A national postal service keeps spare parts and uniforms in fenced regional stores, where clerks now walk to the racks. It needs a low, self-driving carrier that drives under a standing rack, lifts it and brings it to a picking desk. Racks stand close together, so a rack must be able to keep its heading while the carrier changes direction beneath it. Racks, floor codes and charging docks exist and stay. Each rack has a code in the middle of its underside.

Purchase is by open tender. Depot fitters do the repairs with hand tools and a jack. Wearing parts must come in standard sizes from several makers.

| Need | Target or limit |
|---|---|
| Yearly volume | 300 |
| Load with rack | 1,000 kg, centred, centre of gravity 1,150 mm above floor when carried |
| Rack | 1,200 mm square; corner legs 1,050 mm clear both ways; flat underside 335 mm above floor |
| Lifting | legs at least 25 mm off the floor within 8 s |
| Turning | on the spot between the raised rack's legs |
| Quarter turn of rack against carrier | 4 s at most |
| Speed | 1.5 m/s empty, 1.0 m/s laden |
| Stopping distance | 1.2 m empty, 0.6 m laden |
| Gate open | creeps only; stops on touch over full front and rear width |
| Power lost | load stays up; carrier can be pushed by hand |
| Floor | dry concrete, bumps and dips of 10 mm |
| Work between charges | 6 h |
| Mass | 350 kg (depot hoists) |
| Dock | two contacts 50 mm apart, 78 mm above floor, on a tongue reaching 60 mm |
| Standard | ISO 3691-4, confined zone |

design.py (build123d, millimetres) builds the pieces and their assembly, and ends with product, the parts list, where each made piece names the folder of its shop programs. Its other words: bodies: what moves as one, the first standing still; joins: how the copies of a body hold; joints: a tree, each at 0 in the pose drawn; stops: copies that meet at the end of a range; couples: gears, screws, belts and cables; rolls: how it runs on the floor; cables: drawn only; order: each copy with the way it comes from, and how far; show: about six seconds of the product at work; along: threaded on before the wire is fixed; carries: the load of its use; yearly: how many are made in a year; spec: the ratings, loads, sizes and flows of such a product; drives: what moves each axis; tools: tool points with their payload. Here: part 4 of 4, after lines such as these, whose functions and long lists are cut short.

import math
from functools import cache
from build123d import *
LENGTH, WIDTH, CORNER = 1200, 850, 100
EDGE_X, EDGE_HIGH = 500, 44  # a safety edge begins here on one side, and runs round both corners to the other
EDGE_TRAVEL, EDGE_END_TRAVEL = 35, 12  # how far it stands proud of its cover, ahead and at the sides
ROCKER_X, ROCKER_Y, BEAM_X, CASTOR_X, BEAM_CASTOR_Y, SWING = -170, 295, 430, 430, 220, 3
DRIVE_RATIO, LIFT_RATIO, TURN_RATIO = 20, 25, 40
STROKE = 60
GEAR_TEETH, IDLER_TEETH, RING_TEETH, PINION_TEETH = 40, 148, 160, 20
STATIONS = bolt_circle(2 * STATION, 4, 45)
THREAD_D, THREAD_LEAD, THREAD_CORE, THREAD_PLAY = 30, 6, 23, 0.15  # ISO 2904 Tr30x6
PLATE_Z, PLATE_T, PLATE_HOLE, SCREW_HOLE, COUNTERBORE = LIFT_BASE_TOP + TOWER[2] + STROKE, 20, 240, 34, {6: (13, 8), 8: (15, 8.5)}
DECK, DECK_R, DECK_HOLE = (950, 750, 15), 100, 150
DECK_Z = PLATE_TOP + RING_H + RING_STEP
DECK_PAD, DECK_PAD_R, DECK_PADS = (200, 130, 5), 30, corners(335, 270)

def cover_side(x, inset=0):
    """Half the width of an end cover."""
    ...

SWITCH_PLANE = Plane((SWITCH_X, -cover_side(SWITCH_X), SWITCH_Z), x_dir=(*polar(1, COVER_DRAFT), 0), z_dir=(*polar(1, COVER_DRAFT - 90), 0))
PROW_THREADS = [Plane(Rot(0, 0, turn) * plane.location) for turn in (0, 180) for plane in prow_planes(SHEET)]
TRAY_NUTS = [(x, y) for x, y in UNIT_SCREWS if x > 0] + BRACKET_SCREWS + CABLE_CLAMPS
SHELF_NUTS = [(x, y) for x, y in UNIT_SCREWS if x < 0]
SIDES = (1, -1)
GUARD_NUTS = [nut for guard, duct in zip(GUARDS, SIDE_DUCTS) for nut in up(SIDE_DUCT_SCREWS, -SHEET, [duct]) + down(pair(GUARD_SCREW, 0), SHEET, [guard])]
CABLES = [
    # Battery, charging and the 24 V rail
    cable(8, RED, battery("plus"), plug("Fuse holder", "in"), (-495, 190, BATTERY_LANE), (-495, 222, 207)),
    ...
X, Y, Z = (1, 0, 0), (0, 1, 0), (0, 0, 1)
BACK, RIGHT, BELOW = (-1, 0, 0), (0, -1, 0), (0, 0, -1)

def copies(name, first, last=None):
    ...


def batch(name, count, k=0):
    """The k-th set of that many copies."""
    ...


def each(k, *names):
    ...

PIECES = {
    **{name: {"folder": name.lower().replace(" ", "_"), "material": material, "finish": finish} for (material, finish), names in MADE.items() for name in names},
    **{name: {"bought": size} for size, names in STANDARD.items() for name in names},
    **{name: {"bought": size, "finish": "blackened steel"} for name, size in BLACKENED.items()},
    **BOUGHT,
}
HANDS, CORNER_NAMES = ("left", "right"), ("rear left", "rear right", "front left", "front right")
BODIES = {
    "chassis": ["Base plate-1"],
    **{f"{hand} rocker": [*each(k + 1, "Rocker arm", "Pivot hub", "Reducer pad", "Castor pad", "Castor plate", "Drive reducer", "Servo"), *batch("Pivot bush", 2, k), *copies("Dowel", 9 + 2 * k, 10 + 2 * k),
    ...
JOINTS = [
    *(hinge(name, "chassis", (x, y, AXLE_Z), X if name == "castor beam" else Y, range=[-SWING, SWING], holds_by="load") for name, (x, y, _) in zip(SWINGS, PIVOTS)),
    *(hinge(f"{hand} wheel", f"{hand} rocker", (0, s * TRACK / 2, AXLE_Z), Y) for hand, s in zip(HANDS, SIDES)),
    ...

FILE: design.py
COUPLES = [
    *({"follows": f"{hand} rotor", "drive": f"{hand} wheel", "ratio": s * DRIVE_RATIO, "between": each(k + 1, "Drive input", "Drive output"), "unit": True} for k, (hand, s) in enumerate(zip(HANDS, SIDES))),
    {"follows": "screw 1", "drive": "lift", "ratio": -360 / THREAD_LEAD, "between": each(1, "Lift screw", "Lift nut")},
    {"follows": "idler", "drive": "screw 1", "ratio": -GEAR_TEETH / IDLER_TEETH, "between": ["Idler-1", "Screw gear-1"]},
    *({"follows": name, "drive": "idler", "ratio": -IDLER_TEETH / GEAR_TEETH, "between": [f"Screw gear-{k}", "Idler-1"]} for k, name in enumerate(("screw 2", "screw 3", "screw 4", "lift pinion"), 2)),
    {"follows": "lift rotor", "drive": "lift pinion", "ratio": LIFT_RATIO, "between": ["Lift input-1", "Lift output-1"], "unit": True},
    {"follows": "turn pinion", "drive": "turntable", "ratio": -RING_TEETH / PINION_TEETH, "between": ["Turn pinion-1", "Ring gear-1"]},
    {"follows": "turn rotor", "drive": "turn pinion", "ratio": TURN_RATIO, "between": ["Turn input-1", "Turn output-1"], "unit": True},
]


def joined(how, one, others):
    return [[other, one, how] for other in others]


# The welds are MAG fillet welds; hooks and feet are bonded with structural acrylic, the deck's pads with contact adhesive, its glass with silicone.
# Screws in steel and aluminium get medium threadlocker; gears, lift screws and bushes are greased.
END_WALLS = each(1, "End frame", "Rear frame")
FRAMES = [*batch("Side frame", 2), *END_WALLS, *batch("Corner rail", 4), *batch("Bulkhead", 2), *batch("Floor rib", 2)]
CLINCH_NUTS = iter(batch("Clinch nut", len(TRAY_NUTS + SHELF_NUTS + GUARD_NUTS)))

CLINCHED = {sheet: [next(CLINCH_NUTS) for _ in holes] for sheet, holes in (("Tray-1", TRAY_NUTS), ("Power shelf-1", SHELF_NUTS), ("Wheel guard-1", GUARD_NUTS[:4]), ("Wheel guard-2", GUARD_NUTS[4:]))}
JOINS = [
    *joined("weld", "Base plate-1", FRAMES),
    *joined("weld", "Side frame-1", [*batch("Bulkhead", 2), "Corner rail-1", "Corner rail-4"]), *joined("weld", "Side frame-2", [*batch("Bulkhead", 2), "Corner rail-2", "Corner rail-3"]),
    *(join for k, wall in enumerate(END_WALLS) for join in joined("weld", wall, batch("Corner rail", 2, k))),
    *(join for wall in ("Bulkhead-1", "End frame-1") for join in joined("weld", wall, batch("Floor rib", 2))),
    *(join for k in (1, 2) for join in joined("weld", f"Rocker arm-{k}", each(k, "Pivot hub", "Reducer pad", "Castor pad"))),
    *joined("weld", "Castor beam-1", ["Pivot hub-3", *copies("Castor pad", 3, 4)]),
    *(join for k in range(3) for join in joined("press", f"Pivot hub-{k + 1}", batch("Pivot bush", 2, k))),
    *joined("press", "Base plate-1", copies("Dowel", 1, 8)), *joined("press", "Drive reducer-1", copies("Dowel", 9, 10)), *joined("press", "Drive reducer-2", copies("Dowel", 11, 12)),
    *joined("press", "Lift base-1", copies("Dowel", 13, 18)), *joined("press", "Ring inner-1", copies("Dowel", 19, 20)), *joined("press", "Ring gear-1", copies("Dowel", 21, 22)),
    *([*each(k, "Guide bush", "Guide tower"), "press"] for k in (1, 2)), *([f"Guide bush-{k + 2}", f"Guide tower-{k}", "press"] for k in (1, 2)),
    ["Idler bearing outer-1", "Idler-1", "press"],
    *joined("press", "Charge port-1", batch("Charge contact", 2)), *(join for k in (0, 1) for join in joined("press", f"Light bar-{k + 1}", batch("Light insert", 2, k))),
    *joined("press", "Tray-1", batch("Board standoff", 4)), *(join for sheet, nuts in CLINCHED.items() for join in joined("press", sheet, nuts)),
    *joined("glue", "Deck-1", [*batch("Deck pad", 4), "Deck glass-1"]), *joined("press", "Deck-1", batch("Blanking plug", 4)),
    *(join for k, cover in enumerate(("Front cover-1", "Rear cover-1")) for join in joined("glue", cover, [*batch("Cover hook", 2, k), *batch("Cover foot", 2, k)])),
]


def put(names, way=None, travel=40, **more):
    return {"put": [names] if isinstance(names, str) else names, **({"from": way, "travel": travel} if way else {}), **more}


def pivot_steps(k, outward):
    inward = tuple(-v for v in outward)
    return [put(f"Pivot bush-{2 * k + 1}", inward), put(f"Pivot bush-{2 * k + 2}", outward), put(f"Pivot seat-{k + 1}", BELOW, 90), put(f"Pivot pin-{k + 1}", outward, 100),
            put(f"End cap-{k + 1}", inward), put(f"Cap screw-{k + 1}", inward), put(f"Set screw-{k + 1}", Z)]


def castor_steps(k):
    return [put(each(k + 1, "Castor plate", "Castor fork", "Castor wheel"), BELOW, 60), put(batch("Castor screw", 4, k), BELOW)]


def drive_steps(k, outward):
    return [{"group": f"reducer {k}", "steps": [put(each(k + 1, "Drive reducer", "Drive input", "Drive output")), put(copies("Dowel", 9 + 2 * k, 10 + 2 * k), Z)]},
            {"group": f"drive {k}", "steps": [
                put(f"Rocker arm-{k + 1}"), put(f"Pivot hub-{k + 1}", outward, 60), put(each(k + 1, "Reducer pad", "Castor pad"), BELOW, 120), *pivot_steps(k, outward),
                put(f"@reducer {k}", BELOW, 130), put(batch("Reducer screw", 4, k), Z), put(each(k + 1, "Servo", "Servo rotor"), X, 60), put(batch("Servo screw", 4, k), X), *castor_steps(k)]},
            put(f"@drive {k}", path=[(0, 0, 45), (24, 0, 0), Vector(outward) * -36, (0, 0, 240)]), put(batch("Seat screw", 4, k), Z),
            put(each(k + 1, "Wheel hub", "Tyre"), outward, 90), put(batch("Wheel screw", 6, k), outward)]


def guard_steps(k, inward):
    guard = f"Wheel guard-{k + 1}"
    return [{"group": guard, "steps": [put(guard), put(CLINCHED[guard][:2], BELOW), put(CLINCHED[guard][2:], Z), put(f"Cable duct-{k + 2}", Z), put(batch("Side duct screw", 2, k), Z)]},
            put(f"@{guard}", path=[Vector(inward) * 30, (0, 0, 230)]), put(batch("Wheel guard screw", 2, k), BELOW)]


def station_steps(k):
    return [{"group": f"screw {k}", "steps": [put(f"Lift screw-{k}"), put(f"Grease nipple-{k}", Z), put(f"Key-{k}", X), put(f"Screw gear-{k}", BELOW, 60)]}]


def tower_steps(k):
    return [{"group": f"tower {k}", "steps": [put(f"Guide tower-{k}"), put(f"Guide bush-{k}", Z, 80), put(f"Guide bush-{k + 2}", Z, 80), put(f"Guide rod-{k}", BELOW, 260)]}]


def fascia_steps(k, outward):
    inward = tuple(-v for v in outward)
    return [{"group": f"fascia {k}", "steps": [put(f"Fascia-{k + 1}"), put([f"Light bar-{k + 1}", *batch("Light insert", 2, k)], inward, 70), put(batch("Light screw", 2, k), outward),
                                               put(each(k + 1, "Stop button", "Start button", "Release switch"), outward, 70),
                                               put([f"Button nut-{k + n}" for n in (1, 3, 5)], inward, 50)]},
            put(batch("Fascia spacer", 2, k), outward), put(f"@fascia {k}", outward, 80), put(batch("Fascia screw", 2, k), outward)]


def cover_steps(k, cover, inward, more=()):
    return [{"group": cover, "steps": [put(f"{cover}-1"), put(batch("Cover hook", 2, k), inward, 220), put(batch("Cover foot", 2, k), BELOW, 70), *more]},
            put(f"@{cover}", tuple(-v for v in inward), 240)]


SWITCH_WAY = SWITCH_PLANE.z_dir
ORDER = [
    put("Base plate-1"), put(batch("Bulkhead", 2), Z), put(batch("Floor rib", 2), Z), put(batch("Corner rail", 4), Z), put([*batch("Side frame", 2), *END_WALLS], Z),
    put(copies("Dowel", 1, 8), Z), put(batch("Skin screw", 12), BELOW),
    *guard_steps(0, RIGHT), *guard_steps(1, Y), *drive_steps(0, Y), *drive_steps(1, RIGHT),
    {"group": "beam", "steps": [put("Castor beam-1"), put("Pivot hub-3", X, 60), put(copies("Castor pad", 3, 4), BELOW, 90), *pivot_steps(2, X), *castor_steps(2), *castor_steps(3)]},
    put("@beam", Z, 280), put(batch("Seat screw", 4, 2), Z),
    *(step for k in (1, 2, 3, 4) for step in station_steps(k)), *tower_steps(1), *tower_steps(2),
    {"group": "lift drive", "steps": [put("Motor stand-1"), put(each(1, "Lift reducer", "Lift input", "Lift output"), Z, 60), put(batch("Lift reducer screw", 4), BELOW),
                                      put("Screw gear-5", BELOW, 60), put("End cap-8", BELOW), put("Cap screw-8", BELOW),
                                      put(each(3, "Servo", "Servo rotor"), Y, 60), put(batch("Servo screw", 4, 2), Y)]},
    {"group": "idler", "steps": [put("Idler-1"), put(each(1, "Idler bearing outer", "Idler bearing inner"), BELOW), put("Idler hub-1", BELOW)]},
    {"group": "cameras", "steps": [put("Camera bracket-1"), put("Camera-1", BELOW, 60), put("Camera-2", Z), put(batch("Camera screw", 2), Z), put(batch("Camera nut", 2), BELOW)]},
    # The rods are screwed to the plate first, and the towers hang on their heads.
    {"group": "lift plate", "steps": [
        put("Lift plate-1"), put(each(1, "Turn reducer", "Turn input", "Turn output"), BELOW, 60), put(batch("Turn reducer screw", 4), Z),
        put("Turn pinion-1", Z, 50), put("Pinion cap-1", Z), put("Pinion screw-1", Z),
        put("@tower 1", BELOW), put("@tower 2", BELOW), put(copies("End cap", 9, 10), Z), put(copies("Cap screw", 9, 10), Z)]},
    {"group": "lift", "steps": [
        put("Lift base-1"), put(copies("Dowel", 13, 18), Z), *(put(each(k, "Screw bearing outer", "Screw bearing inner"), Z) for k in (1, 2, 3, 4)),
        put(batch("Bearing retainer", 4), Z), put(batch("Retainer screw", 12), Z), *(put(f"@screw {k}", Z, 60) for k in (1, 2, 3, 4)),
        put(copies("End cap", 4, 7), BELOW), put(copies("Cap screw", 4, 7), BELOW),
        put("@idler", Z, 230), put("Hub cap-1", Z), put("@cameras", Z, 200), put(batch("Hub screw", 4), Z, 60),
        put("@lift drive", Z, 230), put(copies("Tower screw", 9, 12), BELOW, 60),
        put(batch("Duct post", 2), Z), put("Cable duct-1", Z, 180), put(batch("Duct screw", 2), Z),
        *(put(f"Lift nut-{k + 1}", Z, 54, lead=THREAD_LEAD, at=(x, y, PLATE_Z)) for k, (x, y) in enumerate(STATIONS)),
        # The four screws are timed here: with the plate level on its rods, each nut is turned up against it and screwed fast through the slots.
        put("@lift plate", Z, 240), put(batch("Tower screw", 8), BELOW, 60), put(batch("Plate screw", 16), Z),
        put(batch("Proximity switch", 2), X, 30), put(batch("Sensor nut", 2), X, 30),
        put(each(1, "Turn servo", "Turn rotor"), RIGHT, 200), put(batch("Turn servo screw", 4), RIGHT, 140)]},
    put("@lift", Z, 240), put(batch("Lift base screw", 8), BELOW),
    {"group": "zero switch", "steps": [put("Zero bracket-1"), put("Proximity switch-3", Z, 50), put("Sensor nut-3", Z), put("Sensor nut-4", BELOW, 50)]},
    put("Lift guard-1", Y, 200), put("Lift guard-2", RIGHT, 200), *(put(f"Lift guard screw-{k + 1}", plane.z_dir) for k, plane in enumerate(PROW_THREADS)),
    # The slewing ring gets its dowels at the press, each with the anvil under its own ring, so that no force goes through the balls.
    {"group": "slewing ring", "steps": [put(each(1, "Ring inner", "Ring gear")), put(copies("Dowel", 19, 20), BELOW), put(copies("Dowel", 21, 22), Z)]},
    put("@slewing ring", Z, 50), put(batch("Ring screw", 8), Z), put("@zero switch", Z, 60), put("Pinion guard-1", Z), put(batch("Bracket screw", 4), Z),
    put("Speaker-1", Z, 230), put(batch("Speaker screw", 4), Z), put(batch("Pillar", 8), Z, 230), put(batch("Pillar screw", 8), BELOW),
    put("Braking unit-1", path=[(0, 0, 110), (0, -40, 0), (0, 0, 120)]), put(copies("Unit screw", 21, 22), Z), put(batch("Antenna", 2), Z),
    put("Sonar-1", X, 60), put("Sonar nut-1", X), put("Sonar nut-4", BACK, 30), put(copies("Sonar", 2, 3), BACK, 60), put(copies("Sonar nut", 2, 3), BACK), put(copies("Sonar nut", 5, 6), X, 30),
    {"group": "tray", "steps": [
        put("Tray-1"), put(CLINCHED["Tray-1"] + batch("Board standoff", 4), BELOW), put(batch("Grommet", 3), Z), put(batch("Cable clamp", 2), Z), put(batch("Cable clamp screw", 2), Z),
        put([*batch("Servo driver", 4), *each(1, "Controller", "Safety relay", "Distribution block", "IO board")], Z), put([*batch("Unit screw", 14), *batch("Board screw", 4)], Z)]},
    {"group": "shelf", "steps": [put("Power shelf-1"), put(CLINCHED["Power shelf-1"], BELOW),
                                 put(each(1, "Fuse holder", "Contactor", "Converter"), Z), put(copies("Unit screw", 15, 20), Z)]},
    put("@tray", Z, 110), put("@shelf", Z, 90), put(batch("Tray screw", 8), Z),
    {"group": "scanner", "steps": [put("Scanner-1"), put("Scanner bracket-1", Z), put(batch("Scanner screw", 2), Z)]},
    put("@scanner", X, 90), put(batch("Scanner screw", 2, 1), Z),
    # The battery is changed this way too, with the deck on: the rear safety edge, end top, cover, fascia and charging port come off.
    put("Battery-1", path=[(-20, 0, 0), (0, 0, 3), (-340, 0, 0)]), put(batch("Battery screw", 2), Z),
    put([*each(1, "Charge port"), *batch("Charge contact", 2)], path=[(0, 0, 5), (-80, 0, 0)]), put(batch("Port screw", 2), Z),
    *fascia_steps(0, X), *fascia_steps(1, BACK),
    put("Side panel-1", Y, 70), put("Side panel-2", RIGHT, 70),
    *cover_steps(0, "Front cover", BACK, [put("Power switch-1", SWITCH_WAY), put("Switch nut-1", -SWITCH_WAY)]), *cover_steps(1, "Rear cover", X),
    # The end covers slide in over the place of the safety edges, which therefore follow them.
    put(batch("Safety edge", 2), BELOW), put(batch("Edge screw", 10), BELOW),
    put("Middle top-1", X, 320), put("Middle top-2", BACK, 320), put(batch("End top", 2), Z), put(batch("Top screw", 24), Z),
    {"group": "deck", "steps": [put("Deck-1"), put([*batch("Deck pad", 4), "Deck glass-1", *batch("Blanking plug", 4)], Z), put("Zero flag-1", BELOW), put(batch("Flag screw", 2), BELOW)]},
    put("@deck", Z), put(batch("Deck screw", 8), Z),
]

# The 750 W servo gives 2.39 N m, the 400 W servo 1.27 N m, and three times that at peak; the drivers hold lift and turntable to twice.
# Efficiency: reducers 0.9, open gears 0.96, lift screws 0.29 (greased bronze at a friction of 0.16).
PAYLOAD, MOTOR_SPEED = 1000, 3000 * 6
WHEEL_TORQUE = round(2.39 * DRIVE_RATIO * 0.9)
LIFT_FORCE = round(2.39 * LIFT_RATIO * 0.9 * 0.96**2 * 0.29 * 2000 * math.pi / THREAD_LEAD, -2)
TURN_TOTAL = TURN_RATIO * RING_TEETH / PINION_TEETH
TURN_TORQUE = round(1.27 * TURN_TOTAL * 0.9 * 0.96, -1)

product = {
    "name": "Shelf-lifting warehouse robot",
    "yearly": 300,
    "pieces": PIECES,
    "bodies": BODIES,
    "joins": JOINS,
    "joints": JOINTS,
    "couples": COUPLES,
    "stops": [{"joint": "lift", "at": -STROKE, "between": ["Lift plate-1", "Guide tower-1"]}, {"joint": "lift", "at": 0, "between": ["Guide rod-1", "Guide tower-1"]},
              *({"joint": f"{hand} rocker", "at": s * SWING, "between": [f"Rocker arm-{k + 1}", "Base plate-1"]} for k, hand in enumerate(HANDS) for s in SIDES),
              *({"joint": "castor beam", "at": -s * SWING, "between": ["Castor beam-1", f"Floor rib-{k + 1}"]} for k, s in enumerate(SIDES))],
    "drives": [*({"joint": f"{hand} wheel", "by": each(k + 1, "Servo", "Servo rotor"), "rated": WHEEL_TORQUE, "peak": 3 * WHEEL_TORQUE, "speed": MOTOR_SPEED / DRIVE_RATIO, "brake": True} for k, hand in enumerate(HANDS)),
               {"joint": "lift", "by": each(3, "Servo", "Servo rotor"), "rated": LIFT_FORCE, "peak": 2 * LIFT_FORCE, "speed": MOTOR_SPEED / LIFT_RATIO / 360 * THREAD_LEAD, "brake": True},
               {"joint": "turntable", "by": each(1, "Turn servo", "Turn rotor"), "rated": TURN_TORQUE, "peak": 2 * TURN_TORQUE, "speed": MOTOR_SPEED / TURN_TOTAL, "brake": True}],
    "tools": [{"on": "Deck-1", "at": (0, 0, DECK_Z + DECK[2] + DECK_PAD[2]), "payload_kg": PAYLOAD}],
    "rolls": {"along": X, "wheels": [*([f"{hand} wheel", f"Tyre-{k + 1}"] for k, hand in enumerate(HANDS)), *([f"{corner} castor", f"Castor wheel-{k + 1}"] for k, corner in enumerate(CORNER_NAMES))]},
    "carries": [{"on": batch("Deck pad", 4), "newtons": 9.81 * PAYLOAD}],
    "cables": CABLES,
    "order": ORDER,
    "show": [{"move": {"lift": -STROKE}, "seconds": 1}, {"move": {"roll": 600}, "seconds": 1.3}, {"move": {"lift": 0}, "seconds": 1.2},
             {"move": {"turntable": 90}, "seconds": 1.6}, {"move": {"roll": 1200}, "seconds": 1.3}],
    # Length and width are over the safety edges; the watts are the mean of a shift.
    "spec": {"size": [LENGTH + 2 * EDGE_TRAVEL, round(2 * cover_side(EDGE_X, -EDGE_END_TRAVEL)), None], "grams": 310000, "volts": 51.2, "watts": 250, "run_hours": 6},
}
